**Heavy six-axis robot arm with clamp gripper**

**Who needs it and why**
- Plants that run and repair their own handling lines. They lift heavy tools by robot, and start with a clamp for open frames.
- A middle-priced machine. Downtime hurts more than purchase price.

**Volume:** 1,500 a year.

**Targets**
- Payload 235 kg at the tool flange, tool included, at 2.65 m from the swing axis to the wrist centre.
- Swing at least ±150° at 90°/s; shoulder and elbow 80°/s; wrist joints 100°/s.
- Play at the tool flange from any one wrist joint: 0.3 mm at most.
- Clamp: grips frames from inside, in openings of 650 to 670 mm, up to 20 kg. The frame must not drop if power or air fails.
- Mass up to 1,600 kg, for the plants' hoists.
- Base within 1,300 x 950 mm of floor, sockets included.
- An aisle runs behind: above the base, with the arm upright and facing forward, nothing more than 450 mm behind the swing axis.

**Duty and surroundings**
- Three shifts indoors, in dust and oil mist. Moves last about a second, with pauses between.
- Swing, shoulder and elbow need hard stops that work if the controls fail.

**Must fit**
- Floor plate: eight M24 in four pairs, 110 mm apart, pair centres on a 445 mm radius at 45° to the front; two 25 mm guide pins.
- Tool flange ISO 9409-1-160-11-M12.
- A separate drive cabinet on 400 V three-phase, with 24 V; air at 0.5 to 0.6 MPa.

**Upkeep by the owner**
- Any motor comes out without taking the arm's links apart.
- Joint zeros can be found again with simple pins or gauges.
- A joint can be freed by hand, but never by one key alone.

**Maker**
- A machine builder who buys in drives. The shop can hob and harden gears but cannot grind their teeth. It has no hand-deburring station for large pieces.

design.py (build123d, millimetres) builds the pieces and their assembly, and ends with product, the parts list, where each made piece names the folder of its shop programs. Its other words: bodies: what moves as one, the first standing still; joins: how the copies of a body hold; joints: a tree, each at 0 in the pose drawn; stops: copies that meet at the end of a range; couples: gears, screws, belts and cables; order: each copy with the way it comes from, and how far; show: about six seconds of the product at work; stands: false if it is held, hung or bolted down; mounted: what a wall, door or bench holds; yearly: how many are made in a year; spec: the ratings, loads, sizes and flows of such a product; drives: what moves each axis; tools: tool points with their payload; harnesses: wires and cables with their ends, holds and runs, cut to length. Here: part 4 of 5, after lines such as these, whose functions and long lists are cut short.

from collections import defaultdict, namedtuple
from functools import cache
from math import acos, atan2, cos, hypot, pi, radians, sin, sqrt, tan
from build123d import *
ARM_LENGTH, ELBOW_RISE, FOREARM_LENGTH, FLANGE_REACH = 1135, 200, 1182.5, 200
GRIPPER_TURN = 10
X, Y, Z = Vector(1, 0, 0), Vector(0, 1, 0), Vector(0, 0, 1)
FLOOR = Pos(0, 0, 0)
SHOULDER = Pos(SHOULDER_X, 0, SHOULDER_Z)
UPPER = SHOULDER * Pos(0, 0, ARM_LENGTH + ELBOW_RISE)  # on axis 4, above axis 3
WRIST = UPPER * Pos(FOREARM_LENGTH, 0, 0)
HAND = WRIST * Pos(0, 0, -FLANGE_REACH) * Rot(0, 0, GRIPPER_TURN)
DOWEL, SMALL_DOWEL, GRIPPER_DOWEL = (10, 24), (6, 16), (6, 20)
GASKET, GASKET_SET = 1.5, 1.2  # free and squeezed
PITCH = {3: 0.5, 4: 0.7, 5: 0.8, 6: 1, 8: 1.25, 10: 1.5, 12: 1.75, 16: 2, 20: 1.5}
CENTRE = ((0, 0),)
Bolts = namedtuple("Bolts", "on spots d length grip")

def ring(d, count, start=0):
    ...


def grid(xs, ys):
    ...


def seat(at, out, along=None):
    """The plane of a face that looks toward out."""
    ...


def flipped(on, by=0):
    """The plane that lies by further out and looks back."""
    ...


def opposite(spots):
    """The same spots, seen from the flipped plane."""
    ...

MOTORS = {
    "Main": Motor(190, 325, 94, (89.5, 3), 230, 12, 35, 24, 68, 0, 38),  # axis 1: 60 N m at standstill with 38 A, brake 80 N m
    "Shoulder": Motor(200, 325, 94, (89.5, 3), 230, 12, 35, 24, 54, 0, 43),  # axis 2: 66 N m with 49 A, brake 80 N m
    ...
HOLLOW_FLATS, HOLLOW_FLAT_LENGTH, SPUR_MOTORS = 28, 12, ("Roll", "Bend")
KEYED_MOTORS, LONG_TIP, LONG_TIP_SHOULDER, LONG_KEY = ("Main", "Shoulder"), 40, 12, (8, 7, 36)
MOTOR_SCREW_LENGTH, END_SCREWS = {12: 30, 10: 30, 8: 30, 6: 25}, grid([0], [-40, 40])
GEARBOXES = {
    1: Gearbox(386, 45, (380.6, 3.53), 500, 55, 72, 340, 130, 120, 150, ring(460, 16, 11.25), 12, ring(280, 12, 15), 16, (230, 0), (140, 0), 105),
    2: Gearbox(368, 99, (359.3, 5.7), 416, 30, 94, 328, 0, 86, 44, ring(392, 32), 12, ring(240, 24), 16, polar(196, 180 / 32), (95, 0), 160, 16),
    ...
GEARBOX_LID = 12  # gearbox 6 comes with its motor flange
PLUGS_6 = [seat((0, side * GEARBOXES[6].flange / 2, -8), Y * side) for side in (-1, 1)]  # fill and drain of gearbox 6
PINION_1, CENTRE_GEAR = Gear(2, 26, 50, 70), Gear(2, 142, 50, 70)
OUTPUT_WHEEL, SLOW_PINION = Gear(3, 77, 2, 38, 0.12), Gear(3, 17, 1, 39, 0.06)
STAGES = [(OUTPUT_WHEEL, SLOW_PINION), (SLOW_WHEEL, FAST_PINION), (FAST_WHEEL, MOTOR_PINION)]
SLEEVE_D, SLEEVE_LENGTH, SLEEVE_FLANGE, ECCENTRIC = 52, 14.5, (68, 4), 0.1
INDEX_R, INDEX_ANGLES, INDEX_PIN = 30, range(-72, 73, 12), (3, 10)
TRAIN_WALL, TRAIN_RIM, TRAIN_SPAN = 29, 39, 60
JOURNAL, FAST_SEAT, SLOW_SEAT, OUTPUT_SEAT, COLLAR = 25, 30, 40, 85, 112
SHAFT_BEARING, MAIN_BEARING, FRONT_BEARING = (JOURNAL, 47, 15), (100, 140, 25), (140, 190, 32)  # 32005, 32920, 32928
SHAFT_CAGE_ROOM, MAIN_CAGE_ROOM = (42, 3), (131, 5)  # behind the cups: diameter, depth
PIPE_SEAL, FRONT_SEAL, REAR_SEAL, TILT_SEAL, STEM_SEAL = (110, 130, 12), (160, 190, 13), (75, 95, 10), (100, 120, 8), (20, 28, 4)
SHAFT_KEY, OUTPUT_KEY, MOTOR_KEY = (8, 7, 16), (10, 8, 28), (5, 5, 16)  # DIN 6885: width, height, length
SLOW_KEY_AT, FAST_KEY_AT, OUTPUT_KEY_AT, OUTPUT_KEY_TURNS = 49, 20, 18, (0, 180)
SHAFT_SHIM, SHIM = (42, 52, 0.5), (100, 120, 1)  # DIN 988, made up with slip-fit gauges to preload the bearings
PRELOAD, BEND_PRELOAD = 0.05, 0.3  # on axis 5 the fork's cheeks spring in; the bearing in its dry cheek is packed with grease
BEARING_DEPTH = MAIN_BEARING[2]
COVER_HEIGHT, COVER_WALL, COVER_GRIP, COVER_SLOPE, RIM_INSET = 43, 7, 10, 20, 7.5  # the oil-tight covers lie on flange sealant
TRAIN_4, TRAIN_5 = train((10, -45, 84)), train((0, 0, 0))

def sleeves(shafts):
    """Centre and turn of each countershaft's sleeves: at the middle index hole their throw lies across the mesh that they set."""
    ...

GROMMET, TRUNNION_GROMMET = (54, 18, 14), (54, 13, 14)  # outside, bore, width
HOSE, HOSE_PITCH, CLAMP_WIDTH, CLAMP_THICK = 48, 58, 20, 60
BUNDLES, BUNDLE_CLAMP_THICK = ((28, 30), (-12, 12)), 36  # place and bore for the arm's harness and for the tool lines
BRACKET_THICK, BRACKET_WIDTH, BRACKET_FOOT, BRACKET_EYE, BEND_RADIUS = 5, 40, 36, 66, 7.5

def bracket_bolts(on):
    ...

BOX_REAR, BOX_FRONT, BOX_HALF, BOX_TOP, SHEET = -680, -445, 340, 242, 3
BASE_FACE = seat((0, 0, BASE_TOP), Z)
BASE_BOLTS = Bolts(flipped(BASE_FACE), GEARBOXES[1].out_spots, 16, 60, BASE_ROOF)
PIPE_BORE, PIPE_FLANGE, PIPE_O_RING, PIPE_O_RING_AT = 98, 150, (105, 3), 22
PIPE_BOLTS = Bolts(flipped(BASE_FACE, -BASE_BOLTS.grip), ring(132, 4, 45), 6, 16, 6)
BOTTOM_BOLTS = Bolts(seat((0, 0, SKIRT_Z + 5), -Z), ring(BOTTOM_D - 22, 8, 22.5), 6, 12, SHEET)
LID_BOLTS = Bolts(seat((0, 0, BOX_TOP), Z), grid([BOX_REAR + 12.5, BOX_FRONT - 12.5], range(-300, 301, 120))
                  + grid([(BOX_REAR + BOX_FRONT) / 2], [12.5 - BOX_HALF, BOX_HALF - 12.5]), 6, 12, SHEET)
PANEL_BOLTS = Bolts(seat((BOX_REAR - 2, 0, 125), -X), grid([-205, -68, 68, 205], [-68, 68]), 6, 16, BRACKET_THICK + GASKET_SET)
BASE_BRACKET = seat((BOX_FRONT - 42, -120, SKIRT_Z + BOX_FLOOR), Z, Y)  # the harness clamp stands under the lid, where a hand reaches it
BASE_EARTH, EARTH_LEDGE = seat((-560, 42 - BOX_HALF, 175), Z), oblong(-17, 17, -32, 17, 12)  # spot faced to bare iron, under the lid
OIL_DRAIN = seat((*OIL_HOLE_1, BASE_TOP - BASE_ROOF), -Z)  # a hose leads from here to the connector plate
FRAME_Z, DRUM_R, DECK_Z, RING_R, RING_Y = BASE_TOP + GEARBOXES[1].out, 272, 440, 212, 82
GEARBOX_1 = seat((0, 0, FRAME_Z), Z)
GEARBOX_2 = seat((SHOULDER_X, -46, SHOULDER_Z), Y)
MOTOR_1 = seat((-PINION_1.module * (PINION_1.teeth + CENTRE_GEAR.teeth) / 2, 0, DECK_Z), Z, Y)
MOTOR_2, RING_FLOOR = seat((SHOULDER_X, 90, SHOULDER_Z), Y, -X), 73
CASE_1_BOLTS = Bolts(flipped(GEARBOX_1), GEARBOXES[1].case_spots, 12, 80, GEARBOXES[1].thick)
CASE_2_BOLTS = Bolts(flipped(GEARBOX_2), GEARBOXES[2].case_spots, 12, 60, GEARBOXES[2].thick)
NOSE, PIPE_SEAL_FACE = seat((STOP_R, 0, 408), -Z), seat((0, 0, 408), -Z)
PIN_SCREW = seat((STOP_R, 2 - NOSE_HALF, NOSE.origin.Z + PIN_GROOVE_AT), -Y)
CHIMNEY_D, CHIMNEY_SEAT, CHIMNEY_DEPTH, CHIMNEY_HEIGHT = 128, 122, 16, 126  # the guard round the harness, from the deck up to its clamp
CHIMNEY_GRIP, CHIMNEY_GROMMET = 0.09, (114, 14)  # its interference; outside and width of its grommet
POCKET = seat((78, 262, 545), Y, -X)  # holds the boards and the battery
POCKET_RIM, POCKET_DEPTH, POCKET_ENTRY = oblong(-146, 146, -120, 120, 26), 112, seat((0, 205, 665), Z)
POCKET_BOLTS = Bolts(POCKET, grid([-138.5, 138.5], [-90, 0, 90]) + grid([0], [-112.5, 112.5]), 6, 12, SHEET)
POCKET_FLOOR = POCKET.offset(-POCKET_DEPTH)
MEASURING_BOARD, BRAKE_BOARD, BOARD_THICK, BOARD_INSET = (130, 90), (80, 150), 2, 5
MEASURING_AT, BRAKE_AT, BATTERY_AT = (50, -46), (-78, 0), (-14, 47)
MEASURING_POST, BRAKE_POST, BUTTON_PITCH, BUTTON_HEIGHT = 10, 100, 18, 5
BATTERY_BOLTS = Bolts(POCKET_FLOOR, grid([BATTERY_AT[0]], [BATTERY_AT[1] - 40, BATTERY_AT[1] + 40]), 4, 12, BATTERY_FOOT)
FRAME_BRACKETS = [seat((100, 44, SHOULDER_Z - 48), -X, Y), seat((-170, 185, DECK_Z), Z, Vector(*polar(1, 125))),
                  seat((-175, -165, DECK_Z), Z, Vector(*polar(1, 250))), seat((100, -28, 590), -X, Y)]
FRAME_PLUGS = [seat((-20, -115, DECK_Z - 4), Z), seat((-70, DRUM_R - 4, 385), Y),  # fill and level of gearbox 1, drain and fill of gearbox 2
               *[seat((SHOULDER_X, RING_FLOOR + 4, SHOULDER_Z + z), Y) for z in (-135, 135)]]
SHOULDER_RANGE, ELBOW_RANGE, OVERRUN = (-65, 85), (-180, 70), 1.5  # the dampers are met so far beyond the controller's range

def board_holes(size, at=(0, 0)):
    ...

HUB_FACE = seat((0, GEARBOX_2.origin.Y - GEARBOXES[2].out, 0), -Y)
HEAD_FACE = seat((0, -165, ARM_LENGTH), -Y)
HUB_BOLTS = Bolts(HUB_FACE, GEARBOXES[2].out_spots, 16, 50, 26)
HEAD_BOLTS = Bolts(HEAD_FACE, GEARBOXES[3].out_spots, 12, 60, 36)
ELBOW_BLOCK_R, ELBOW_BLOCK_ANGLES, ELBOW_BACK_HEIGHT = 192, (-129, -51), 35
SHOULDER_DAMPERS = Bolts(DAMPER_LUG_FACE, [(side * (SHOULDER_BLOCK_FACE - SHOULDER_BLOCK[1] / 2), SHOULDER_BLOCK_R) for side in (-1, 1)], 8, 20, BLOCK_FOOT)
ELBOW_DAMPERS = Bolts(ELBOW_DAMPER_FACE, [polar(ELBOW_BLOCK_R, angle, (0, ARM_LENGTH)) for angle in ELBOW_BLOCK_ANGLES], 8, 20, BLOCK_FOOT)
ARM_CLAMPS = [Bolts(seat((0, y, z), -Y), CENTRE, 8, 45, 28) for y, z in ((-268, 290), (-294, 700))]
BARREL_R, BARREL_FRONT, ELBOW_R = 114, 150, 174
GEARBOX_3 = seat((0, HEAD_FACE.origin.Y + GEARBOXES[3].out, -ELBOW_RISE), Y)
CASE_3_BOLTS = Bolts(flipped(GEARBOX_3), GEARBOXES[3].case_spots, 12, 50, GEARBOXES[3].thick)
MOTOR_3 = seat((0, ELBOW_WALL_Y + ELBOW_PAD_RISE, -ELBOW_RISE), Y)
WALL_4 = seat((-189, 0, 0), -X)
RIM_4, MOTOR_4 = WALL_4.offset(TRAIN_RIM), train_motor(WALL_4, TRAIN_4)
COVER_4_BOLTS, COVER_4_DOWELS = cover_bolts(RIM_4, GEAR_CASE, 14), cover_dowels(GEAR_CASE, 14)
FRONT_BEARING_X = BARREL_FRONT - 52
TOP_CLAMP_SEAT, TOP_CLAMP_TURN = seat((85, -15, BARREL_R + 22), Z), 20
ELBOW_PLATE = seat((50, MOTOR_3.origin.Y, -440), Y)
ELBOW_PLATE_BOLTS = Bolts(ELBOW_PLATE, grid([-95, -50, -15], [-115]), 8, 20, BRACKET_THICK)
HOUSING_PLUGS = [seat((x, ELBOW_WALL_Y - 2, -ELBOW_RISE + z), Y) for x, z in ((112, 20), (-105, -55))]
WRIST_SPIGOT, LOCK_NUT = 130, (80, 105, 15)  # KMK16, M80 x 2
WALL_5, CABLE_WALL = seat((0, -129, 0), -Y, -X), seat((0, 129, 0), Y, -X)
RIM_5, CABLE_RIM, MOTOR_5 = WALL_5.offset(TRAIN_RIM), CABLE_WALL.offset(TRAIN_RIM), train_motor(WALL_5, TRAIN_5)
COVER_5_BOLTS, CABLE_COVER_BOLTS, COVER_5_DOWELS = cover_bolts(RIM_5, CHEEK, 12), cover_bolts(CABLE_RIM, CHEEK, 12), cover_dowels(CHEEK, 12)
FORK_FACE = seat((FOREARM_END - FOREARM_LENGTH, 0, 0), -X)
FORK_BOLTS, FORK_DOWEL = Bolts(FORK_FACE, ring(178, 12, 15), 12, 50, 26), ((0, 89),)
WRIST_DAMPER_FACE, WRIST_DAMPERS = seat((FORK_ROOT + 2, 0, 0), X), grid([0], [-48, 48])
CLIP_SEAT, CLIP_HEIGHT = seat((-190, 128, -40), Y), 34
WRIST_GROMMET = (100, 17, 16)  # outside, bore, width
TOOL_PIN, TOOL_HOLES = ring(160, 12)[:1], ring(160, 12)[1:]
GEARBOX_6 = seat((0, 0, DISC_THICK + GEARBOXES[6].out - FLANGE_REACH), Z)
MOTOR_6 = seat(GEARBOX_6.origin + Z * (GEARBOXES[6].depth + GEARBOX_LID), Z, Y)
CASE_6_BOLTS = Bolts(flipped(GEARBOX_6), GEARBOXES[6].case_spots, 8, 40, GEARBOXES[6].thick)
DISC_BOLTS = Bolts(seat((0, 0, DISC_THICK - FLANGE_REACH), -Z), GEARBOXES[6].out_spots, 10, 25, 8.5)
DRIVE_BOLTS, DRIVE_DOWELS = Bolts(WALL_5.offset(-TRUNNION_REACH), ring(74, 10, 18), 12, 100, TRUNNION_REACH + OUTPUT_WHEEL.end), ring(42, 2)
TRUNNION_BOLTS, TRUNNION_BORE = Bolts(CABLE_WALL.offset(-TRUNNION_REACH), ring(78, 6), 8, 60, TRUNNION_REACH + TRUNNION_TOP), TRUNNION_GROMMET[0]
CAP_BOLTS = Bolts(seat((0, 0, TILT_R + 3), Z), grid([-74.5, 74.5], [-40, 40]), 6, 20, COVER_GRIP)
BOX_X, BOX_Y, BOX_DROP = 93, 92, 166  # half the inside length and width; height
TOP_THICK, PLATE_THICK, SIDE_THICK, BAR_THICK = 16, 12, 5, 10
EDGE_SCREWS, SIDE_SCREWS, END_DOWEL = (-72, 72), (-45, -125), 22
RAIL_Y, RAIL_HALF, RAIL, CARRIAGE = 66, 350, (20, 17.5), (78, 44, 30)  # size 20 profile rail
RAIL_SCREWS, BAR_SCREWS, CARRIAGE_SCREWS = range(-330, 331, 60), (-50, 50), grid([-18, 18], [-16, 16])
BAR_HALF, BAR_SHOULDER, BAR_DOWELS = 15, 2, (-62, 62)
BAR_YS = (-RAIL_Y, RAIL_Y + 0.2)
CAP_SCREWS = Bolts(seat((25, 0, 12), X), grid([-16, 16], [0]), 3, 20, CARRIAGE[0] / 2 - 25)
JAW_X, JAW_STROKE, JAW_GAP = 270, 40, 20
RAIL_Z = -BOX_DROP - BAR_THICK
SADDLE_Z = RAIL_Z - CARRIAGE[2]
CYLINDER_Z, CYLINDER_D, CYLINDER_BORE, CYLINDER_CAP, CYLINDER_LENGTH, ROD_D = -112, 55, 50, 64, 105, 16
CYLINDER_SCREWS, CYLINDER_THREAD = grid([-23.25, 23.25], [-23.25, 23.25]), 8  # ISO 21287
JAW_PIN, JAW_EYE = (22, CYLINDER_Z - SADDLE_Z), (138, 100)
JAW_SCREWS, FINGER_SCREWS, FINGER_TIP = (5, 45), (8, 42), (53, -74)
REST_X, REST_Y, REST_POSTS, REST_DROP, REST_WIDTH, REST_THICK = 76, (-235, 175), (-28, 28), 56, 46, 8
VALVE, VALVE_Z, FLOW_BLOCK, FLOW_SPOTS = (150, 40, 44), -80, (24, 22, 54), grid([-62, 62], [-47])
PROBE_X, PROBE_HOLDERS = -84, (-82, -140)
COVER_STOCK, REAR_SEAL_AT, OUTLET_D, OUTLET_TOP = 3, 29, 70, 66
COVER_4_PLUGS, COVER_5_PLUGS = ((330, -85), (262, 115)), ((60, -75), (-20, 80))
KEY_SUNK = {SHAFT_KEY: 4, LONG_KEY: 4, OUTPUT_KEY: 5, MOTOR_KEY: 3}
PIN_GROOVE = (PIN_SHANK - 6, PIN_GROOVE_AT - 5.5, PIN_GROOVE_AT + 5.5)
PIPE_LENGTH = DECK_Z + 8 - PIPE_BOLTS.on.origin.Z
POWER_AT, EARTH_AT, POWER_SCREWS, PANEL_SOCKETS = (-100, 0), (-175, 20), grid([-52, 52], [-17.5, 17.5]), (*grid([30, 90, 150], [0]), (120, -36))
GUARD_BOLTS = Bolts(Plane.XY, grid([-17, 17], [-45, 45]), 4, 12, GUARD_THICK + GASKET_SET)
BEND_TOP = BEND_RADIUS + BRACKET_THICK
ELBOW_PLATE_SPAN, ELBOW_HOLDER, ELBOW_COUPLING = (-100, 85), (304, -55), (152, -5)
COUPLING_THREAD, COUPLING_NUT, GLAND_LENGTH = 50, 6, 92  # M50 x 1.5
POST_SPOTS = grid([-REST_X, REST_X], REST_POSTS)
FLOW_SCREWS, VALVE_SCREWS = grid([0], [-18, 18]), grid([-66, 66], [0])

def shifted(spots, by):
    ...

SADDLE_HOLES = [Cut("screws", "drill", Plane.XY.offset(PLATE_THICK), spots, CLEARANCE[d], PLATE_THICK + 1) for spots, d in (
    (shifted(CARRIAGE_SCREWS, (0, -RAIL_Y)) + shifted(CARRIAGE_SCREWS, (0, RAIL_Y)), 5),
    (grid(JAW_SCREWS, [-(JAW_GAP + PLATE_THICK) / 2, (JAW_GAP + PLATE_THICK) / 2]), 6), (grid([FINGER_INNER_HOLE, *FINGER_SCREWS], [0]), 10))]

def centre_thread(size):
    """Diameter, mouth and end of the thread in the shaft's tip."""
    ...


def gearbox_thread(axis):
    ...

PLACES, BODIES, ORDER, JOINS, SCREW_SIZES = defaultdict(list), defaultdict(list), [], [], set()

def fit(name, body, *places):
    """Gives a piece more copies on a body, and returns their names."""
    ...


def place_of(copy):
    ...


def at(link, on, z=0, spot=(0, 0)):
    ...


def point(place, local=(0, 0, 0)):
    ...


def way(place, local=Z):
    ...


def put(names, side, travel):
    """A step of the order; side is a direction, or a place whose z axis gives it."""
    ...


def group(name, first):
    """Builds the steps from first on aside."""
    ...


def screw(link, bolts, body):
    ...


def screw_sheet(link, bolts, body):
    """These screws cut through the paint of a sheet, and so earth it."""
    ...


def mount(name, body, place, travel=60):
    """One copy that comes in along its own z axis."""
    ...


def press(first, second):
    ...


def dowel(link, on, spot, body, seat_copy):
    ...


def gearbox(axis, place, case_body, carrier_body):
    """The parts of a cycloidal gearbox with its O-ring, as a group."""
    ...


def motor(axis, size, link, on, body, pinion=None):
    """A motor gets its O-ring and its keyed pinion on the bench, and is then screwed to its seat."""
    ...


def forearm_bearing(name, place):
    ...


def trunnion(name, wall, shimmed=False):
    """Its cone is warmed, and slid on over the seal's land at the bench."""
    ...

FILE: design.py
def bracket(link, on, body, clamp):
    """A hose bracket, and the twin clamp on its upright."""
    mount("Hose bracket", body, at(link, on), 30)
    screw(link, bracket_bolts(on), body)
    face = Plane(on.location * seat((BEND_TOP, 0, BRACKET_EYE), X, Z).location)
    mount(clamp, body, at(link, face), 15)
    screw(link, Bolts(flipped(face), CENTRE, 8, 20, BRACKET_THICK), body)


def countershaft_cups(link, wall, shafts, body, casting, in_cover=False):
    """The eccentric sleeves of both countershafts on their index pins, and the bearing cups in them."""
    for centre, turn in sleeves(shafts):
        place = at(link, wall, TRAIN_SPAN * in_cover, centre) * Rot(0, 0, turn) * Rot(180 * in_cover, 0, 0)
        if in_cover:
            mount("Shaft shim", body, place * Pos(0, 0, -SHAFT_BEARING[2] - SHAFT_SHIM[2]))
        press(mount("Index pin", body, place * Pos(INDEX_R, 0, -INDEX_PIN[1])), casting)
        sleeve = mount("Eccentric sleeve", body, place)
        press(sleeve, casting)
        press(mount("Shaft bearing outer ring", body, place * Pos(ECCENTRIC, 0, -SHAFT_BEARING[2])), sleeve)


def spur_train(axis, link, wall, shafts, body, housing, cover, bolts, dowels, plugs):
    """The countershafts with their wheels and bearing cones, and the cover over them. Returns the motor pinion's place and turn."""
    out, outer_cones = at(link, wall), []
    for name, (spot, turn), d, key_at, side in (("Fast", shafts[2], FAST_SEAT, FAST_KEY_AT, -Z), ("Slow", shafts[1], SLOW_SEAT, SLOW_KEY_AT, Z)):
        place, turning, first = at(link, wall, 0, spot) * Rot(0, 0, turn), f"{name.lower()} shaft {axis}", len(ORDER)
        spindle = mount(f"{name} shaft", turning, place)
        put(fit("Shaft key", turning, place * Pos(d / 2 - KEY_SUNK[SHAFT_KEY], 0, key_at)), way(place, X), 30)
        press(put(fit(f"{name} wheel", turning, place), way(place, side), 70)[0], spindle)  # shrunk on at 180 C
        press(put(fit("Shaft bearing inner ring", turning, place * Pos(0, 0, -SHAFT_BEARING[2])), way(place, -Z), 30)[0], spindle)
        put(group(turning, first), out, 120)
        outer_cones.append((turning, at(place, flipped(Plane.XY, TRAIN_SPAN), -SHAFT_BEARING[2]), spindle))
    for turning, cone, spindle in outer_cones:  # warmed, and slid on once the slow wheel has passed
        press(put(fit("Shaft bearing inner ring", turning, cone), out, 30)[0], spindle)
    rim = at(link, bolts.on)
    for pin in put(fit("Cover dowel", body, *[rim * Pos(*spot, -8) for spot in dowels]), rim, 30):
        press(pin, housing)
    first = len(ORDER)
    lid = mount(cover, body, rim)
    countershaft_cups(link, wall, shafts, body, lid, in_cover=True)
    if axis == 4:
        press(put(fit("Rear seal", body, rim * Pos(0, 0, REAR_SEAL_AT)), way(rim, -Z), 60)[0], lid)
    put(fit("Oil plug", body, *[rim * Pos(*spot, COVER_HEIGHT - 1) for spot in plugs]), rim, 30)
    put(group(f"cover {axis}", first), rim, 80)
    screw(link, bolts, body)
    return at(link, wall, 0, shafts[3][0]) * Rot(0, 0, shafts[3][1]), shafts[3][1]


def fit_base_and_frame():
    mount("Base", "base", FLOOR)
    dowel(FLOOR, BASE_FACE, GEARBOXES[1].out_pin, "base", "Base-1")
    first = len(ORDER)
    mount("Frame", "frame", FLOOR)
    dowel(FLOOR, CASE_1_BOLTS.on, GEARBOXES[1].case_pin, "frame", "Frame-1")
    press(put(fit("Pipe seal", "frame", at(FLOOR, flipped(PIPE_SEAL_FACE))), -Z, 120)[0], "Frame-1")
    put(gearbox(1, at(FLOOR, GEARBOX_1), "frame", "base"), -Z, 150)
    screw(FLOOR, CASE_1_BOLTS, "frame")
    put(fit("Stop pin", "frame", Pos(NOSE.origin)), -Z, 200)
    mount("Set screw", "frame", at(FLOOR, PIN_SCREW, PIN_SCREW.origin.Y + PIN_GROOVE[0] / 2 + 16))
    put(group("frame", first), Z, 200)  # gearbox 1 is set on flange sealant
    screw(FLOOR, BASE_BOLTS, "base")
    first = len(ORDER)
    mount("Cable pipe", "base", Pos(PIPE_BOLTS.on.origin))
    mount("Pipe O-ring", "base", Pos(PIPE_BOLTS.on.origin + Z * PIPE_O_RING_AT), PIPE_LENGTH)
    press(mount("Pipe liner", "base", Pos(PIPE_BOLTS.on.origin), PIPE_LENGTH + 20), "Cable pipe-1")
    put(group("cable pipe", first), -Z, 480)
    screw(FLOOR, PIPE_BOLTS, "base")
    mount("Drain elbow", "base", at(FLOOR, OIL_DRAIN))
    ORDER.append({"put": fit("Cable guard", "frame", Pos(0, 0, DECK_Z)), "path": [[0, 0, 100], [-400, 0, 0]]})
    press("Cable guard-1", "Frame-1")
    press(mount("Guard grommet", "frame", Pos(0, 0, DECK_Z + CHIMNEY_HEIGHT - CHIMNEY_GROMMET[1])), "Cable guard-1")
    for on in FRAME_PLUGS:
        mount("Oil plug", "frame", at(FLOOR, on))
    for k, on in enumerate(FRAME_BRACKETS):
        bracket(FLOOR, on, "frame", "Hose clamp" if k < 3 else "Bundle clamp")
    motor(1, "Main", FLOOR, MOTOR_1, "frame")
    bracket(FLOOR, BASE_BRACKET, "base", "Bundle clamp")
    mount("Earth stud", "base", at(FLOOR, BASE_EARTH), 100)
    mount("Panel gasket", "base", at(FLOOR, PANEL_BOLTS.on))
    panel = at(FLOOR, PANEL_BOLTS.on, PANEL_BOLTS.grip)
    first = len(ORDER)
    mount("Connector plate", "base", at(FLOOR, PANEL_BOLTS.on, GASKET_SET))
    mount("Earth stud", "base", at(FLOOR, PANEL_BOLTS.on, GASKET_SET, EARTH_AT) * Rot(180, 0, 0), 30)
    put(group("connector plate", first), panel, 60)
    screw(FLOOR, PANEL_BOLTS, "base")
    mount("Power socket", "base", panel * Pos(*POWER_AT))
    screw(panel * Pos(*POWER_AT), Bolts(Plane.XY, POWER_SCREWS, 4, 12, 4), "base")
    for name, spot in zip(("Signal socket", "Tool socket", "Air inlet", "Drain coupling"), PANEL_SOCKETS):
        mount(name, "base", panel * Pos(*spot))
    mount("Bottom plate", "base", at(FLOOR, BOTTOM_BOLTS.on))
    screw_sheet(FLOOR, BOTTOM_BOLTS, "base")


def fit_pocket():
    press(mount("Grommet", "frame", at(FLOOR, POCKET_ENTRY, -GROMMET[2])), "Frame-1")
    mount("Battery", "frame", at(FLOOR, POCKET_FLOOR, 0, BATTERY_AT), 150)
    screw(FLOOR, BATTERY_BOLTS, "frame")
    for name, post, size, spot, height in (("Measuring board", "Short post", MEASURING_BOARD, MEASURING_AT, MEASURING_POST),
                                           ("Brake board", "Long post", BRAKE_BOARD, BRAKE_AT, BRAKE_POST)):
        put(fit(post, "frame", *[at(FLOOR, POCKET_FLOOR, 0, hole) for hole in board_holes(size, spot)]), Y, 150)
        mount(name, "frame", at(FLOOR, POCKET_FLOOR, height, spot), 150)
        screw(FLOOR, Bolts(POCKET_FLOOR.offset(height), board_holes(size, spot), 3, 6, BOARD_THICK), "frame")


def fit_lower_arm():
    dowel(FLOOR, CASE_2_BOLTS.on, GEARBOXES[2].case_pin, "frame", "Frame-1")
    put(gearbox(2, at(FLOOR, GEARBOX_2), "frame", "lower arm"), -Y, 200)
    screw(FLOOR, CASE_2_BOLTS, "frame")
    first = len(ORDER)
    mount("Lower arm", "lower arm", SHOULDER)
    for on, axis in ((HUB_FACE, 2), (HEAD_FACE, 3)):
        dowel(SHOULDER, flipped(on), GEARBOXES[axis].out_pin, "lower arm", "Lower arm-1")
    for name, bolts, turns in (("Shoulder damper", SHOULDER_DAMPERS, (90, 90)), ("Elbow damper", ELBOW_DAMPERS, ELBOW_BLOCK_ANGLES)):
        put(fit(name, "lower arm", *[at(SHOULDER, bolts.on, 0, spot) * Rot(0, 0, turn) for spot, turn in zip(bolts.spots, turns)]), Y, 80)
        screw(SHOULDER, bolts, "lower arm")
    put(group("lower arm", first), -Y, 200)
    screw(SHOULDER, HUB_BOLTS, "lower arm")
    for bolts, inward, opening in zip(ARM_CLAMPS, (23, 15), (70, ARM_LENGTH - 60)):
        ORDER.append({"put": fit("Hose clamp", "lower arm", at(SHOULDER, flipped(bolts.on))),
                      "path": [[0, inward, 0], [0, 0, opening - bolts.on.origin.Z], [0, -200, 0]]})
        screw(SHOULDER, bolts, "lower arm")
    motor(2, "Shoulder", FLOOR, MOTOR_2, "frame")


def fit_upper_arm():
    body, tube_place, first = "arm housing", at(UPPER, seat((0, 0, 0), X)), len(ORDER)
    mount("Arm housing", body, UPPER)
    dowel(UPPER, CASE_3_BOLTS.on, GEARBOXES[3].case_pin, body, "Arm housing-1")
    put(gearbox(3, at(UPPER, GEARBOX_3), body, "lower arm"), -Y, 150)
    screw(UPPER, CASE_3_BOLTS, body)
    put(group("arm housing", first), Y, 200)
    screw(SHOULDER, HEAD_BOLTS, "lower arm")
    put(fit("Oil plug", body, *[at(UPPER, on) for on in HOUSING_PLUGS]), Y, 60)
    motor(3, "Elbow", UPPER, MOTOR_3, body)
    forearm_bearing("Front bearing", tube_place * Pos(0, 0, FRONT_BEARING_X))
    press(mount("Front seal", body, tube_place * Pos(0, 0, BARREL_FRONT - 1 - FRONT_SEAL[2])), "Arm housing-1")
    mount("Forearm", "forearm", tube_place, 480)  # drawn into the front cone by the thread on its tail
    forearm_bearing("Main bearing", at(UPPER, WALL_4, -BEARING_DEPTH))
    mount("Shim pack", "forearm", at(UPPER, WALL_4), 120)
    for turn in OUTPUT_KEY_TURNS:
        key = at(UPPER, WALL_4, OUTPUT_KEY_AT) * Rot(0, 0, turn) * Pos(OUTPUT_SEAT / 2 - KEY_SUNK[OUTPUT_KEY], 0)
        ORDER.append({"put": fit("Wheel key", "forearm", key), "path": [way(key, X * 20), [-100, 0, 0]]})
    countershaft_cups(UPPER, WALL_4, TRAIN_4, body, "Arm housing-1")
    press(mount("Roll wheel", "forearm", at(UPPER, WALL_4), 120), "Forearm-1")  # shrunk on at 180 C, up to the shoulder
    mount("Lock nut", "forearm", at(UPPER, WALL_4, OUTPUT_WHEEL.end))
    motor(4, "Roll", UPPER, MOTOR_4, body,
          spur_train(4, UPPER, WALL_4, TRAIN_4, body, "Arm housing-1", "Housing cover", COVER_4_BOLTS, COVER_4_DOWELS, COVER_4_PLUGS))
    fan = at(UPPER, MOTOR_4, MOTORS["Roll"].length)
    mount("Fan cowl", body, fan)
    screw(fan, Bolts(Plane.XY, END_SCREWS, 4, 12, 6), body)
    mount("Fan grille", body, fan * Pos(0, 0, 56))
    press(mount("Hose holder", body, at(UPPER, RIM_4, OUTLET_TOP)), "Housing cover-1")
    mount("Top clamp", body, at(UPPER, TOP_CLAMP_SEAT) * Rot(0, 0, TOP_CLAMP_TURN))
    mount("Elbow plate", body, at(UPPER, ELBOW_PLATE))
    screw(UPPER, ELBOW_PLATE_BOLTS, body)
    holder, coupling = (at(UPPER, ELBOW_PLATE) * seat((BEND_TOP, y, height), X).location for height, y in (ELBOW_HOLDER, ELBOW_COUPLING))
    press(mount("Hose holder", body, holder), "Elbow plate-1")
    put(fit("Tool coupling", body, coupling), -X, 40)
    mount("Coupling nut", body, coupling)

def fit_wrist():
    press(put(fit("Dowel", "forearm", at(WRIST, FORK_FACE, -12, FORK_DOWEL[0])), X, 40)[0], "Forearm-1")
    first = len(ORDER)
    mount("Wrist fork", "forearm", WRIST)
    press(mount("Wrist grommet", "forearm", at(WRIST, FORK_FACE, -6 - WRIST_GROMMET[2])), "Wrist fork-1")
    put(fit("Damper", "forearm", *[at(WRIST, WRIST_DAMPER_FACE, 0, spot) for spot in WRIST_DAMPERS]), X, 400)
    put(group("fork", first), X, 100)
    names = screw(WRIST, FORK_BOLTS, "forearm")
    ORDER[-1:] = [{"put": [name], "path": [[-FORK_BOLTS.length - 2, 0, 0], [0, y, -z]]} for name, (y, z) in zip(names, FORK_BOLTS.spots)]
    for wall in (WALL_5, CABLE_WALL):
        press(put(fit("Tilt seal", "forearm", at(WRIST, flipped(wall, -BEARING_DEPTH - MAIN_CAGE_ROOM[1]))), at(WRIST, wall), 120)[0], "Wrist fork-1")
        press(mount("Main bearing outer ring", "forearm", at(WRIST, wall, -BEARING_DEPTH), 150), "Wrist fork-1")
    put(fit("Tilt body", "tilt body", WRIST), X, 300)
    trunnion("Cable trunnion", CABLE_WALL, shimmed=True)
    press(mount("Trunnion grommet", "tilt body", at(WRIST, CABLE_WALL, -26), 120), "Cable trunnion-1")
    mount("Cable clip", "forearm", at(WRIST, CLIP_SEAT), 80)
    screw(WRIST, TRUNNION_BOLTS, "tilt body")
    for pin in put(fit("Dowel", "tilt body", *[at(WRIST, DRIVE_BOLTS.on, -12, spot) for spot in DRIVE_DOWELS]), -Y, 120):
        press(pin, "Tilt body-1")
    countershaft_cups(WRIST, WALL_5, TRAIN_5, "forearm", "Wrist fork-1")
    trunnion("Bend wheel", WALL_5)
    screw(WRIST, DRIVE_BOLTS, "tilt body")
    motor(5, "Bend", WRIST, MOTOR_5, "forearm",
          spur_train(5, WRIST, WALL_5, TRAIN_5, "forearm", "Wrist fork-1", "Gear cover", COVER_5_BOLTS, COVER_5_DOWELS, COVER_5_PLUGS))
    dowel(WRIST, CASE_6_BOLTS.on, GEARBOXES[6].case_pin, "tilt body", "Tilt body-1")
    put(gearbox(6, at(WRIST, GEARBOX_6), "tilt body", "flange"), -Z, 120)
    screw(WRIST, CASE_6_BOLTS, "tilt body")
    motor(6, "Turn", WRIST, MOTOR_6, "tilt body")
    feed = at(WRIST, MOTOR_6, MOTORS["Turn"].length)
    put(fit("Feed stator", "tilt body", feed) + fit("Feed rotor", "flange", feed * Rot(0, 0, GRIPPER_TURN)), Z, 420)
    screw(feed, Bolts(Plane.XY, END_SCREWS, 4, 22, 16), "tilt body")
    turned_wrist, first = WRIST * Rot(0, 0, GRIPPER_TURN), len(ORDER)
    mount("Turning disc", "flange", at(turned_wrist, DISC_BOLTS.on))
    dowel(turned_wrist, flipped(DISC_BOLTS.on), GEARBOXES[6].out_pin, "flange", "Turning disc-1")
    put(group("turning disc", first), -Z, 100)
    screw(turned_wrist, DISC_BOLTS, "flange")


def fit_gripper():
    body, down = "flange", flipped(Plane.XY)
    press(put(fit("Tool dowel", body, HAND * Pos(*TOOL_PIN[0], -14)), -Z, 40)[0], "Turning disc-1")
    put(fit("Gripper top", body, HAND * Pos(0, 0, -TOP_THICK)), -Z, 80)
    screw(HAND, Bolts(down, TOOL_HOLES, 12, 35, TOP_THICK), body)
    halves, whole = [(HAND, "right jaw"), (HAND * Rot(0, 0, 180), "left jaw")], len(ORDER)
    floor, free_screws = HAND * Pos(0, 0, -BOX_DROP), Bolts(down, [(x, 0) for x in RAIL_SCREWS if abs(x) != JAW_X], 5, 16, 9)
    mount("Gripper floor", body, floor)
    for pin in put(fit("Gripper dowel", body, *[floor * Pos(*spot, -8) for spot in grid(BAR_DOWELS, BAR_YS)]), -Z, 30):
        press(pin, "Gripper floor-1")
    rails, bars = ([HAND * Pos(0, y, RAIL_Z) for y in ys] for ys in ((-RAIL_Y, RAIL_Y), BAR_YS))
    for rail, bar, y in zip(rails, bars, BAR_YS):
        put(fit("Rail bar", body, bar), -Z, 30)
        screw(floor, Bolts(Plane.XY, grid(BAR_SCREWS, [y]), 8, 25, TOP_THICK), body)
        guide, ends = fit("Rail", body, at(rail, down)), []
        for x, jaw in ((JAW_X, "right jaw"), (-JAW_X, "left jaw")):
            block = at(rail, down, 0, (x, 0))
            guide += fit("Carriage", jaw, block)
            ends += [(block, jaw), (block * Rot(0, 0, 180), jaw)]
        guide = put(guide + [fit(name, jaw, block)[0] for block, jaw in ends for name in ("Carriage cap", "Carriage wiper")], -Z, 40)
        screw(bar, free_screws._replace(spots=grid([-JAW_X, JAW_X], [0])), body)
        ORDER[-1]["aside"] = {copy: way(HAND, X * (-60 if copy in BODIES["right jaw"] else 60)) for copy in guide[1:]}
        for block, jaw in ends:
            screw(block, CAP_SCREWS, jaw)
    screw(bars[0], free_screws, body)
    for half, jaw in halves:
        end, first = half * seat((BOX_X, 0, 0), X).location, len(ORDER)
        inside = flipped(Plane.XY, PLATE_THICK)
        mount("Gripper end", body, end)
        cylinder = end * Pos(0, CYLINDER_Z, PLATE_THICK)
        put(fit("Cylinder barrel", body, cylinder) + fit("Cylinder rod", jaw, cylinder), end, 40)
        screw(end, Bolts(inside, shifted(CYLINDER_SCREWS, (0, -CYLINDER_Z)), CYLINDER_THREAD, 25, PLATE_THICK), body)
        for spot in FLOW_SPOTS:
            mount("Flow block", body, end * Pos(*spot, PLATE_THICK))
            screw(end, Bolts(inside, opposite(shifted(FLOW_SCREWS, spot)), 5, 20, PLATE_THICK), body)
        put(group(f"{jaw} cylinder", first), end, 40)
        screw(end, Bolts(Plane.XY, grid(EDGE_SCREWS, [TOP_THICK / 2 - BOX_DROP]), 8, 30, PLATE_THICK), body)
        saddle, first = half * Pos(JAW_X, 0, SADDLE_Z), len(ORDER)
        under = saddle * Pos(0, 0, -PLATE_THICK)
        mount("Jaw saddle", jaw, under)
        finger = at(under, Plane.XZ, -JAW_GAP / 2)
        put(fit("Finger", jaw, finger), -Z, 30)
        screw(under, Bolts(Plane.XY, grid(FINGER_SCREWS, [0]), 10, 30, PLATE_THICK), jaw)
        for pad_place in (finger * Pos(*FINGER_TIP, JAW_GAP), finger * Pos(*FINGER_TIP) * Rot(180, 0, 0)):
            mount("Finger pad", jaw, pad_place, 20)
        put(fit("Jaw plate", jaw, at(saddle, Plane.XZ, JAW_GAP / 2), at(saddle, Plane.XZ, -JAW_GAP / 2 - PLATE_THICK)), Z, 30)
        screw(saddle, Bolts(down, SADDLE_HOLES[1].spots, 6, 25, PLATE_THICK), jaw)
        put(group(jaw, first), -Z, 160)
        screw(saddle, Bolts(down, SADDLE_HOLES[0].spots, 5, 20, PLATE_THICK), jaw)
        far = Plane.XZ.offset(-JAW_GAP / 2 - PLATE_THICK)
        screw(saddle, Bolts(far, (JAW_PIN,), 12, 60, JAW_GAP + 2 * PLATE_THICK), jaw)
        mount("Jaw nut", jaw, at(saddle, far, 0, JAW_PIN) * Rot(180, 0, 0), 30)
    screw(bars[1], free_screws, body)
    rest = floor * Pos(0, 0, -REST_DROP)
    put(fit("Rest post", body, *[rest * Pos(*spot) for spot in POST_SPOTS]), -Z, 60)
    put(fit("Rest bar", body, *[rest * Pos(x, 0, -REST_THICK) for x in (-REST_X, REST_X)]), -Z, 30)
    screw(rest, Bolts(Plane.XY, POST_SPOTS, 6, 80, REST_DROP + TOP_THICK), body)
    front, first = HAND * seat((0, -BOX_Y, 0), -Y).location, len(ORDER)
    inside = flipped(Plane.XY, SIDE_THICK)
    mount("Valve plate", body, front)
    valve = front * Pos(0, VALVE_Z, SIDE_THICK)
    put(fit("Valve", body, valve) + fit("Regulator", body, at(valve, seat((0, VALVE[2] / 2 + 4, 32), Y))), front, 60)
    screw(front, Bolts(inside, shifted(VALVE_SCREWS, (0, -VALVE_Z)), 5, 16, SIDE_THICK), body)
    put(fit("Probe", body, front * Pos(PROBE_X, 0, SIDE_THICK)) + fit("Probe holder", body,
            *[front * Pos(PROBE_X, z, SIDE_THICK) for z in PROBE_HOLDERS]), front, 60)
    screw(front, Bolts(inside, opposite(grid([PROBE_X], PROBE_HOLDERS)), 4, 12, SIDE_THICK), body)
    put(group("valve plate", first), front, 200)
    sides = Bolts(Plane.XY, grid([-BOX_X - PLATE_THICK / 2, BOX_X + PLATE_THICK / 2], SIDE_SCREWS), 5, 16, SIDE_THICK)
    screw(front, sides, body)
    mount("Rest tie", body, rest * Pos(0, REST_Y[0] + 15))
    screw(rest, Bolts(Plane.XY, grid([-REST_X, REST_X], [REST_Y[0] + 15]), 6, 12, SIDE_THICK), body)
    put(group("gripper", whole), -Z, 80)
    for n, (half, _) in enumerate(halves, 1):
        end = half * seat((BOX_X, 0, 0), X).location
        press(mount("Gripper dowel", body, end * Pos(END_DOWEL, -TOP_THICK / 2, PLATE_THICK - GRIPPER_DOWEL[1]), 25), f"Gripper end-{n}")
        screw(end, Bolts(Plane.XY, grid(EDGE_SCREWS, [-TOP_THICK / 2]), 8, 30, PLATE_THICK), body)
    back = HAND * seat((0, BOX_Y, 0), Y, -X).location
    mount("Gripper side", body, back)
    screw(back, sides, body)


def close_covers():
    mount("Conduit gland", "arm housing", place_of("Tool coupling-1") * Pos(0, 0, COUPLING_NUT), 15)
    for name, seal, body, link, bolts in (("Base cover", "Lid gasket", "base", FLOOR, LID_BOLTS),
                                          ("Motor cap", "Cap gasket", "tilt body", WRIST, CAP_BOLTS),
                                          ("Cable cover", "Cheek gasket", "forearm", WRIST, CABLE_COVER_BOLTS),
                                          ("Pocket cover", "Pocket gasket", "frame", FLOOR, POCKET_BOLTS)):
        mount(seal, body, at(link, bolts.on))
        mount(name, body, at(link, bolts.on, GASKET_SET))
        fasten = screw_sheet if bolts.grip == SHEET else screw  # the cast covers have bare spot faces
        fasten(link, bolts._replace(grip=bolts.grip + GASKET_SET), body)
    keys = at(FLOOR, POCKET, GASKET_SET + SHEET, BRAKE_AT)
    mount("Button membrane", "frame", keys)
    mount("Key guard", "frame", keys * Pos(0, 0, GASKET_SET))
    screw(keys, GUARD_BOLTS, "frame")


for stage in (fit_base_and_frame, fit_pocket, fit_lower_arm, fit_upper_arm, fit_wrist, fit_gripper, close_covers):
    stage()

# ================================================================ list of pieces
WHITE, YELLOW, IRON, ALLOY = "#e4e4e1 paint", "#dcc81e paint", "ductile iron", "aluminium A356"
GEAR_STEEL, PLATE_ALLOY, STEEL = "case-hardening steel 16MnCr5", "aluminium 6061-T6", "mild steel S235"
MADE = {
    (IRON, WHITE): ["Base", "Frame", "Lower arm", "Arm housing", "Forearm", "Wrist fork", "Tilt body"],
    (ALLOY, WHITE): ["Housing cover", "Gear cover", "Cable cover", "Motor cap"],
    (GEAR_STEEL, "steel"): ["Motor pinion", "Fast wheel", "Fast shaft", "Slow wheel", "Slow shaft", "Roll wheel", "Bend wheel"],
    ("steel C45", "blackened steel"): ["Cable pipe", "Cable trunnion", "Eccentric sleeve"],
    ("alloy steel 42CrMo4", WHITE): ["Turning disc", "Stop pin"],
    (STEEL, WHITE): ["Base cover", "Bottom plate", "Pocket cover"],
    ("structural steel S355", WHITE): ["Connector plate", "Hose bracket"],
    ("rubber NBR", "black rubber"): ["Pocket gasket", "Cheek gasket", "Cap gasket", "Lid gasket", "Panel gasket"],
    ("structural steel S355", "#a9aaae paint"): ["Elbow plate"],
    (STEEL, "#38383c paint"): ["Rail bar"],
    ("acetal (POM)", "white plastic"): ["Pipe liner"],
    (PLATE_ALLOY, WHITE): ["Cable guard"],
    ("FR4", "green"): ["Measuring board", "Brake board"],
    (PLATE_ALLOY, YELLOW): ["Gripper top", "Gripper floor", "Gripper end", "Gripper side", "Valve plate", "Jaw saddle", "Jaw plate", "Finger"],
    (PLATE_ALLOY, "#8a8a86 paint"): ["Rest post", "Rest bar", "Rest tie", "Key guard"],
}


def threads(spots, d, z0, z1, male=False, pitch=None):
    return [{"male": male, "d": d, "pitch": pitch or PITCH[d], "from": [*spot, z0], "to": [*spot, z1]} for spot in spots]


def cross_threads(bolts, depth):
    place = bolts.on.location
    return [{**thread, "from": point(place, thread["from"]), "to": point(place, thread["to"])} for thread in threads(bolts.spots, bolts.d, 0, -depth)]


def bought(name, finish, grams, tapped_holes=None, material=None):
    return {"bought": name, "finish": finish, **({"grams": round(grams)} if grams else {}), **({"threads": tapped_holes} if tapped_holes else {}),
            **({"material": material} if material else {})}


def list_pieces():
    pieces = {name: {"folder": name.lower().replace(" ", "_"), "material": material, "finish": finish} for (material, finish), names in MADE.items()
              for name in names}
    pieces |= {f"Screw M{d}x{length}": {"bought": f"ISO4762 M{d}x{length}"} for d, length in sorted(SCREW_SIZES)}
    ratings = ("7.5 kW, 3500 rpm, 60 Nm", "12 kW, 4200 rpm, 66 Nm", "6.5 kW, 4200 rpm, 28 Nm", "4.5 kW, 3000 rpm, 24 Nm", "3 kW, 2500 rpm, 15 Nm",
               "2.5 kW, 3000 rpm, hollow shaft, 9.5 Nm")
    for (size, m), rating in zip(MOTORS.items(), ratings):
        name = f"AC servo motor 400 V {rating} at standstill and 2.5 times that at peak, with 24 V brake, resolver and PTC"
        for part, finish, share in (("housing", WHITE, 0.27), ("winding", "copper", 0.38), ("rotor", "steel", 0.22),
                                    ("brake", "blackened steel", 0.1), ("resolver", "brass", 0.01), ("bearing", "steel", 0)):
            pieces[f"{size} motor {part}"] = bought(name, finish, 1000 * m.kg * share)
        if size in ("Roll", "Turn"):
            pieces[f"{size} motor housing"]["threads"] = threads(END_SCREWS, 4, m.length, m.length - 8)
        if size in SPUR_MOTORS + KEYED_MOTORS:
            pieces[f"{size} motor rotor"]["threads"] = threads(CENTRE, *centre_thread(size))
    for axis, g in GEARBOXES.items():
        name = f"cycloidal reducer {RATIOS[axis]}:1 {TORQUES[axis]} Nm with main bearings and input gear"
        case, carrier, each_disc = (0.24, 0.26, 0.21) if axis == 2 else (0.37, 0.37, 0.09)  # gearbox 2 has more of its mass in its wide discs
        for part, finish, share in (("case", "#cfcfcc paint", case), ("carrier", "steel", carrier), ("cycloid disc", "blackened steel", each_disc),
                                    ("crank", "steel", 0), ("pinion", "steel", 0)):
            pieces[f"Gearbox {axis} {part}"] = bought(name, finish, 1000 * g.kg * share)
        pieces[f"Gearbox {axis} carrier"]["threads"] = threads(g.out_spots, g.out_screw, -g.out, gearbox_thread(axis) - g.out)
    pieces["Centre gear"] = bought(pieces["Gearbox 1 case"]["bought"], "steel", 9000)
    pieces["Gearbox 6 case"]["threads"] = [
        *threads(ring(MOTORS["Turn"].circle, 4, 45), 6, GEARBOXES[6].depth + GEARBOX_LID, GEARBOXES[6].depth),
        *({**cross_threads(Bolts(on, CENTRE, 10, 8, 0), 12)[0], "pitch": 1} for on in PLUGS_6)]
    for name, (d, cord) in O_RINGS.items():
        pieces[name] = {"bought": f"ORING {d}x{cord}", "material": "rubber NBR"}
    for name, sold_as, grams in (("Shaft bearing", "taper roller bearing 32005", 115), ("Main bearing", "taper roller bearing 32920", 1150),
                                 ("Front bearing", "taper roller bearing 32928", 2550)):
        pieces |= {f"{name} {race} ring": bought(sold_as, "steel", grams / 2) for race in ("inner", "outer")}
    for name, (d, outer, width) in SEALS.items():
        pieces[name] = bought(f"radial shaft seal {d}x{outer}x{width}", "black rubber", 0.0014 * (outer**2 - d**2) * width, material="rubber NBR")
    guide, cylinder, feed = "profile rail guide size 20 with two carriages", "pneumatic cylinder 50 x 40 with rod eye", "rotary union with slip ring, 1 air and 4 x 2 A"
    fan, probe = "motor cooling fan 24 V 12 W in a cowl with grille", "plunger probe switch 24 V with holders"
    valve = "5/2 solenoid valve terminal 24 V 2 W with spring return, pilot checks, a differential pressure regulator, silencers and sensor input"
    return pieces | {
        "Set screw": {"bought": "ISO4026 M10x16"}, "Jaw nut": {"bought": "ISO7040 M12"},
        "Shim pack": bought(f"shim rings DIN 988 100x120, 1 mm in all, matched to preload axis 4 by {PRELOAD} and axis 5 by {BEND_PRELOAD}", "steel", 27),
        "Shaft shim": bought("shim rings DIN 988 42x52, 0.5 mm in all", "steel", 3),
        "Pinion washer": bought("shaft end washer 5.3x20x2", "blackened steel", 5),
        "Index pin": {"bought": "ISO2338 3x10"}, "Gripper dowel": bought("dowel pin ISO 8735 6x20 with a thread to pull it by", "steel", 4),
        "Earth stud": bought("earth stud M6 with nuts and serrated washers", "brass", 15, threads(CENTRE, 6, 0, -14, True)),
        "Earthing screw": bought("socket screw M6x12 with a serrated flange", "zinc steel", 6, threads(CENTRE, 6, 0, -12, True)),
        "Dowel": {"bought": "ISO2338 10x24"}, "Cover dowel": {"bought": "ISO2338 6x16"}, "Tool dowel": {"bought": "ISO2338 12x28"},
        "Shaft key": bought("parallel key DIN 6885 A 8x7x16", "steel", 6), "Wheel key": bought("parallel key DIN 6885 A 10x8x28", "steel", 16),
        "Lock nut": bought("lock nut KMK16 M80x2 with locking insert", "steel", 400, threads(CENTRE, LOCK_NUT[0], 0, LOCK_NUT[2], pitch=2)),
        "Oil plug": bought("magnetic oil plug DIN 908 M20x1.5 with bonded seal", "zinc steel", 40, threads(CENTRE, 20, 0, -12, True)),
        "Gearbox plug": bought("flush oil plug DIN 906 M10x1, coated with sealant", "zinc steel", 4, threads(CENTRE, 10, 0, -8, True, 1)),
        "Drain elbow": bought("swivel elbow fitting M20x1.5 for 10 mm hose", "nickel", 70, threads(CENTRE, 20, 0, -12, True)),
        "Shoulder damper": bought("polyurethane block buffer 95 Shore A 50x40x66 on a steel foot", "#d8d8d2 plastic", 210),
        "Elbow damper": bought("polyurethane block buffer 95 Shore A 38x34x36 on a steel foot", "#d8d8d2 plastic", 90),
        "Damper": bought("polyurethane buffer 30x26 with M8 stud", "#d8d8d2 plastic", 40, threads(CENTRE, 8, 0, -12, True)),
        "Finger pad": bought("polyurethane pad 55 Shore A 34x52 on a steel core with M8 stud", "black rubber", 65, threads(CENTRE, 8, 0, -9, True)),
        "Hose clamp": bought("hinged twin conduit clamp 48", "#dcdcda plastic", 90, threads(CENTRE, 8, 0, 22)),
        "Bundle clamp": bought("hinged twin cable clamp 30 and 12", "black plastic", 42, threads(CENTRE, 8, 0, 22)),
        "Top clamp": bought("hinged twin conduit clamp 48 with M12 stud", "#dcdcda plastic", 110, threads(CENTRE, 12, 0, -15, True)),
        "Cable clip": bought("hinged cable clip 14 with M6 stud", "black plastic", 9, threads(CENTRE, 6, 0, -9, True)),
        "Grommet": bought("split cable grommet 54 x 18", "black rubber", 35, material="rubber NBR"),
        "Trunnion grommet": bought("split cable grommet 54 x 13", "black rubber", 37, material="rubber NBR"),
        "Hose holder": bought("split conduit grommet 48", "black rubber", 80, material="rubber NBR"),
        "Guard grommet": bought("split twin cable grommet 114", "black rubber", 160, material="rubber NBR"),
        "Wrist grommet": bought("split cable grommet 100", "black rubber", 140, material="rubber NBR"),
        "Tool coupling": bought("bulkhead coupling M50x1.5, M12 4-pole and 6 mm air", "black plastic", 110,
                                threads(CENTRE, COUPLING_THREAD, -BRACKET_THICK, 16, True, 1.5)),
        "Coupling nut": bought("gland lock nut M50x1.5", "black plastic", 12, threads(CENTRE, COUPLING_THREAD, 0, COUPLING_NUT, pitch=1.5)),
        "Conduit gland": bought("long conduit gland M50x1.5 for conduit 36", "black plastic", 90, threads(CENTRE, COUPLING_THREAD, 0, 12, pitch=1.5)),
        "Power socket": bought("heavy-duty modular panel connector 500 V, 4 x 100 A, 8 x 40 A, 12 x 16 A and two earth terminals", "aluminium", 260),
        **{name: bought(sold_as, "nickel", 60, threads(CENTRE, 20, 0, -16, True)) for name, sold_as in (
            ("Signal socket", "M23 bulkhead socket 12-pole"), ("Tool socket", "M12 bulkhead socket 4-pole"),
            ("Air inlet", "bulkhead push-in fitting 6 mm"), ("Drain coupling", "self-sealing bulkhead oil drain coupling for 10 mm hose"))},
        "Battery": bought("lithium backup battery pack 7.2 V with protection and lead", "blue plastic", 60),
        "Button membrane": bought("seven-key silicone keypad", "black rubber", 20, material="silicone"),
        **{name: bought(f"spacer M3x{length} male-female", "brass", 1 + length / 5,
                        threads(CENTRE, 3, 0, -6, True) + threads(CENTRE, 3, length, length - 6))
           for name, length in (("Short post", MEASURING_POST), ("Long post", BRAKE_POST))},
        "Feed stator": bought(feed, "aluminium", 450), "Feed rotor": bought(feed, "steel", 600),
        "Rail": bought(guide, "blackened steel", 1630),
        "Carriage": bought(guide, "steel", 270, threads(CARRIAGE_SCREWS, 5, CARRIAGE[2], CARRIAGE[2] - 10) + cross_threads(CAP_SCREWS, 50)),
        "Carriage cap": bought(guide, "#1c7a34 plastic", 12), "Carriage wiper": bought(guide, "#a82420 plastic", 3),
        "Cylinder barrel": bought(cylinder, "aluminium", 680, threads(CYLINDER_SCREWS, CYLINDER_THREAD, 0, 16)),
        "Cylinder rod": bought(cylinder, "chrome", 340),
        "Valve": bought(valve, "black plastic", 560, threads(VALVE_SCREWS, 5, 0, 14)), "Regulator": bought(valve, "nickel", 20),
        "Flow block": bought("one-way flow control valve for 6 mm hose", "black plastic", 60, threads(FLOW_SCREWS, 5, 0, 12)),
        "Fan cowl": bought(fan, WHITE, 450), "Fan grille": bought(fan, "black plastic", 90),
        "Probe": bought(probe, "steel", 150), "Probe holder": bought(probe, "#1a9cc0 plastic", 8, threads(CENTRE, 4, 0, 10)),
    }


O_RINGS = {"Pipe O-ring": PIPE_O_RING, "Large motor O-ring": MOTORS["Main"].o_ring, "Small motor O-ring": MOTORS["Bend"].o_ring,
           **{f"Gearbox {axis} O-ring": g.o_ring for axis, g in GEARBOXES.items()}}
SEALS = {"Pipe seal": PIPE_SEAL, "Front seal": FRONT_SEAL, "Rear seal": REAR_SEAL, "Tilt seal": TILT_SEAL, "Stem seal": STEM_SEAL}

# ================================================================ motion
RATIOS = {1: 191.35, 2: 269, 3: 270.176, 6: 81}  # axes 4 and 5 have 94.1 by their teeth
# Rated torques are the gearing's, for the mean of a work cycle. Stretched out with the payload, axis 2 needs 13.4 kN m and axis 3 5.4 kN m;
# through gears of 80% their motors lift 14.2 and 6.0 kN m on 49 and 21 A, which drives, plugs and wires bear without end,
# and at 90 degrees a second they induce 330 V of the 400.
# Top speed and full torque meet only for the second that a move lasts, within the motors' peak.
# With no balancer, gearbox 2 is sized to hold the stretched arm and its payload within its rating
TORQUES = {1: 3100, 2: 14000, 3: 5600, 4: 1320, 5: 1320, 6: 650}
PEAKS = {axis: torque * (2.5 if axis in GEARBOXES else 1.5) for axis, torque in TORQUES.items()}  # the spur teeth bear less than cycloid discs
PEAKS[2] = 22500  # set by the drive's current limit, under the gearbox's own peak
# The ranges are the arm's. As for any tool, the controller is given this gripper's outline, and keeps it off the fork and the frame.
AXES = {  # on, moves, place, direction, range from the drawn pose, degrees a second, motor
    1: ("base", "frame", FLOOR * Pos(0, 0, FRAME_Z), Z, (-170, 170), 100, "Main motor {}-1"),
    2: ("frame", "lower arm", at(FLOOR, GEARBOX_2), Y, SHOULDER_RANGE, 90, "Shoulder motor {}-1"),
    3: ("lower arm", "arm housing", at(UPPER, GEARBOX_3), Y, ELBOW_RANGE, 90, "Elbow motor {}-1"),
    4: ("arm housing", "forearm", UPPER, X, (-300, 300), 170, "Roll motor {}-1"),
    5: ("forearm", "tilt body", WRIST, Y, (-130 - 90, 130 - 90), 120, "Bend motor {}-1"),
    6: ("tilt body", "flange", at(WRIST, GEARBOX_6), -Z, (-360 + GRIPPER_TURN, 360 + GRIPPER_TURN), 190, "Turn motor {}-1"),
}
JOINTS, COUPLES, DRIVES = [], [], []


def idler(body, on, copy, direction, drive, ratio, between, **more):
    """A shaft of a drive that follows the next one toward the joint."""
    JOINTS.append({"name": body, "type": "hinge", "on": on, "moves": body, "at": point(place_of(copy)), "axis": list(direction)})
    COUPLES.append({"follows": body, "drive": drive, "ratio": ratio, "between": between, **more})
    return body


def list_motion():
    for axis, (on, moves, place, direction, travel, speed, motor_part) in AXES.items():
        drive, rotor = f"axis {axis}", motor_part.format("rotor")
        carrier = next(body for body, names in BODIES.items() if motor_part.format("housing") in names)
        JOINTS.append({"name": drive, "type": "hinge", "on": on, "moves": moves, "at": point(place), "axis": list(direction), "range": list(travel)})
        DRIVES.append({"joint": drive, "by": [motor_part.format("housing"), rotor], "rated": TORQUES[axis], "peak": PEAKS[axis], "speed": speed,
                       "brake": True})
        if axis in (4, 5):
            n = axis - 3
            chain = [(f"slow shaft {axis}", f"Slow shaft-{n}", "Roll wheel-1" if axis == 4 else "Bend wheel-1"),
                     (f"fast shaft {axis}", f"Fast shaft-{n}", f"Slow wheel-{n}"), (f"rotor {axis}", f"Motor pinion-{n}", f"Fast wheel-{n}")]
            for (body, small, large), (wheel, pinion) in zip(chain, STAGES):
                drive = idler(body, carrier, small, direction, drive, -wheel.teeth / pinion.teeth, [small, large])
        elif axis == 1:
            first = CENTRE_GEAR.teeth / PINION_1.teeth
            drive = idler("centre gear", carrier, "Centre gear-1", direction, drive, -RATIOS[1] / first, ["Centre gear-1", "Gearbox 1 crank-1"],
                          unit=True)
            idler("rotor 1", carrier, rotor, direction, drive, -first, ["Gearbox 1 pinion-1", "Centre gear-1"], unit=True)
        else:
            idler(f"rotor {axis}", carrier, rotor, direction, drive, RATIOS[axis] * (1 if carrier == on else -1),
                  [f"Gearbox {axis} pinion-1", f"Gearbox {axis} crank-1"], unit=True)
    for n, (jaw, inward, rated, peak) in enumerate((("right jaw", -X, 980, 1175), ("left jaw", X, 625, 820)), 1):  # on a supply of 0.5 and 0.6 MPa
        JOINTS.append({"name": jaw, "type": "slide", "on": "flange", "moves": jaw, "at": point(HAND, inward * -JAW_X + Z * RAIL_Z),
                       "axis": way(HAND, inward), "range": [0, JAW_STROKE]})
        DRIVES.append({"joint": jaw, "by": [f"Cylinder barrel-{n}", f"Cylinder rod-{n}"], "rated": rated, "peak": peak, "speed": 200})


list_motion()


def copies(name, piece):
    return [place * piece for place in PLACES[name]]


# ================================================================ wiring
# The cabinet holds the six drives, the brake contactor and the two-channel stop circuit, which drops the brakes and cuts the drives once they hold.
# 400 V, held by the drives to 14 / 49 / 21 / 9 / 7 / 6 A, and 2.5 times that for a second (axes 2, 4 and 5: 1.6 times):
#     drive n - power socket - wires Un, Vn, Wn, PEn - motor n. Every single wire that lies with these is insulated for 600 V too.
#     Each motor's earth wire earths the link that it is screwed to; the base casting and its connector plate have a wire and a stud each.
#     The cable pipe lies on a bare face of the base. With the drives off the cabinet shorts the windings, so that a freed axis only creeps.
# 24 V, 0.5 A: cabinet - signal socket - wire FAN - fan of motor 4.
# 24 V, 6 A: cabinet - signal socket - brake board (contactor line RELEASE, or two keys; a fuse for each brake) - wires BRAKEn - brake n.
# 24 V, 0.15 A: cabinet - signal socket - measuring board, which makes 12 V and 3.3 V, is backed by the battery and answers on RS-485.
#     Resolver and PTC of each motor reach it by a screened cable; the six PTCs go back to the cabinet in series.
#     Each screen's drain wire has the last pin at both ends: to the motor's housing, and through the board's four brass posts to the frame.
# 24 V, 0.2 A and air at 0.5 MPa: tool socket and air inlet - tool hose - elbow coupling - forearm - feed-through - valve, which also reads the probe.
#     Without current the valve spreads the jaws, and without air the pilot checks keep them so: the work doesn't drop.
MOTOR_WIRES = {1: (4, 14, "flex"), 2: (16, 49, "PTFE"), 3: (6, 21, "PTFE"),  # mm2, amps, insulation
               4: (1.5, 9, "flex"), 5: (1.5, 7, "flex"), 6: (1, 6, "flex")}
BRAKE_AMPS, CONDUIT = {1: 1.5, 2: 1.5, 3: 0.9, 4: 0.9, 5: 0.7, 6: 0.5}, "conduit 36"
SCREEN = "CHASSIS"
LINK_NETS = ("+24V", "GND", "A", "B", "PTC0", "PTC6", SCREEN)


def resolver_nets(axis):
    return f"EXC{1 + (axis > 3)}", "GND", f"SIN{axis}", "MID", f"COS{axis}", "MID", f"PTC{axis - 1}", f"PTC{axis}", SCREEN


def end(copy, by, local, out, **more):
    place = place_of(copy)
    return {"on": copy, "by": by, "at": point(place, local), "out": way(place, out), **more}


def hold(copy, local, along=Z, word="by"):
    return {word: copy, "at": point(place_of(copy), local), "along": way(place_of(copy), along)}


def clamps(sides):
    """One bore of each twin clamp, from the frame to the top of the arm housing."""
    names = [f"Hose clamp-{k}" for k in range(1, 6)] + ["Top clamp-1"]
    return {f"c{k}": hold(name, (side * HOSE_PITCH / 2, 0, CLAMP_THICK / 2), Y) for k, (name, side) in enumerate(zip(names, sides), 1)}


def bundle_clamp(number, bundle):
    return hold(f"Bundle clamp-{number}", (BUNDLES[bundle][0], 0, BUNDLE_CLAMP_THICK / 2), Y)


def guard_grommet(bundle):
    return hold("Guard grommet-1", (*bundle_clamp(1, bundle)["at"][:2], CHIMNEY_GROMMET[1] / 2))


def sleeved(*via):
    return {"via": list(via), "cover": "sleeve"}


def tool_lines(first, last):
    cores = [[net, str(pin), str(pin), colour, 0.2]
             for pin, (net, colour) in enumerate((("TOOL24", "brown"), ("LETGO", "white"), ("TOOL0", "blue"), ("PROBE", "black")), 1)]
    return [{"kind": "4x0.25 robot cable", "d": 4.5, "from": f"{first} signals", "to": f"{last} signals", "cores": cores},
            {"kind": "PU hose 6x4", "d": 6, "from": f"{first} air", "to": f"{last} air"}]
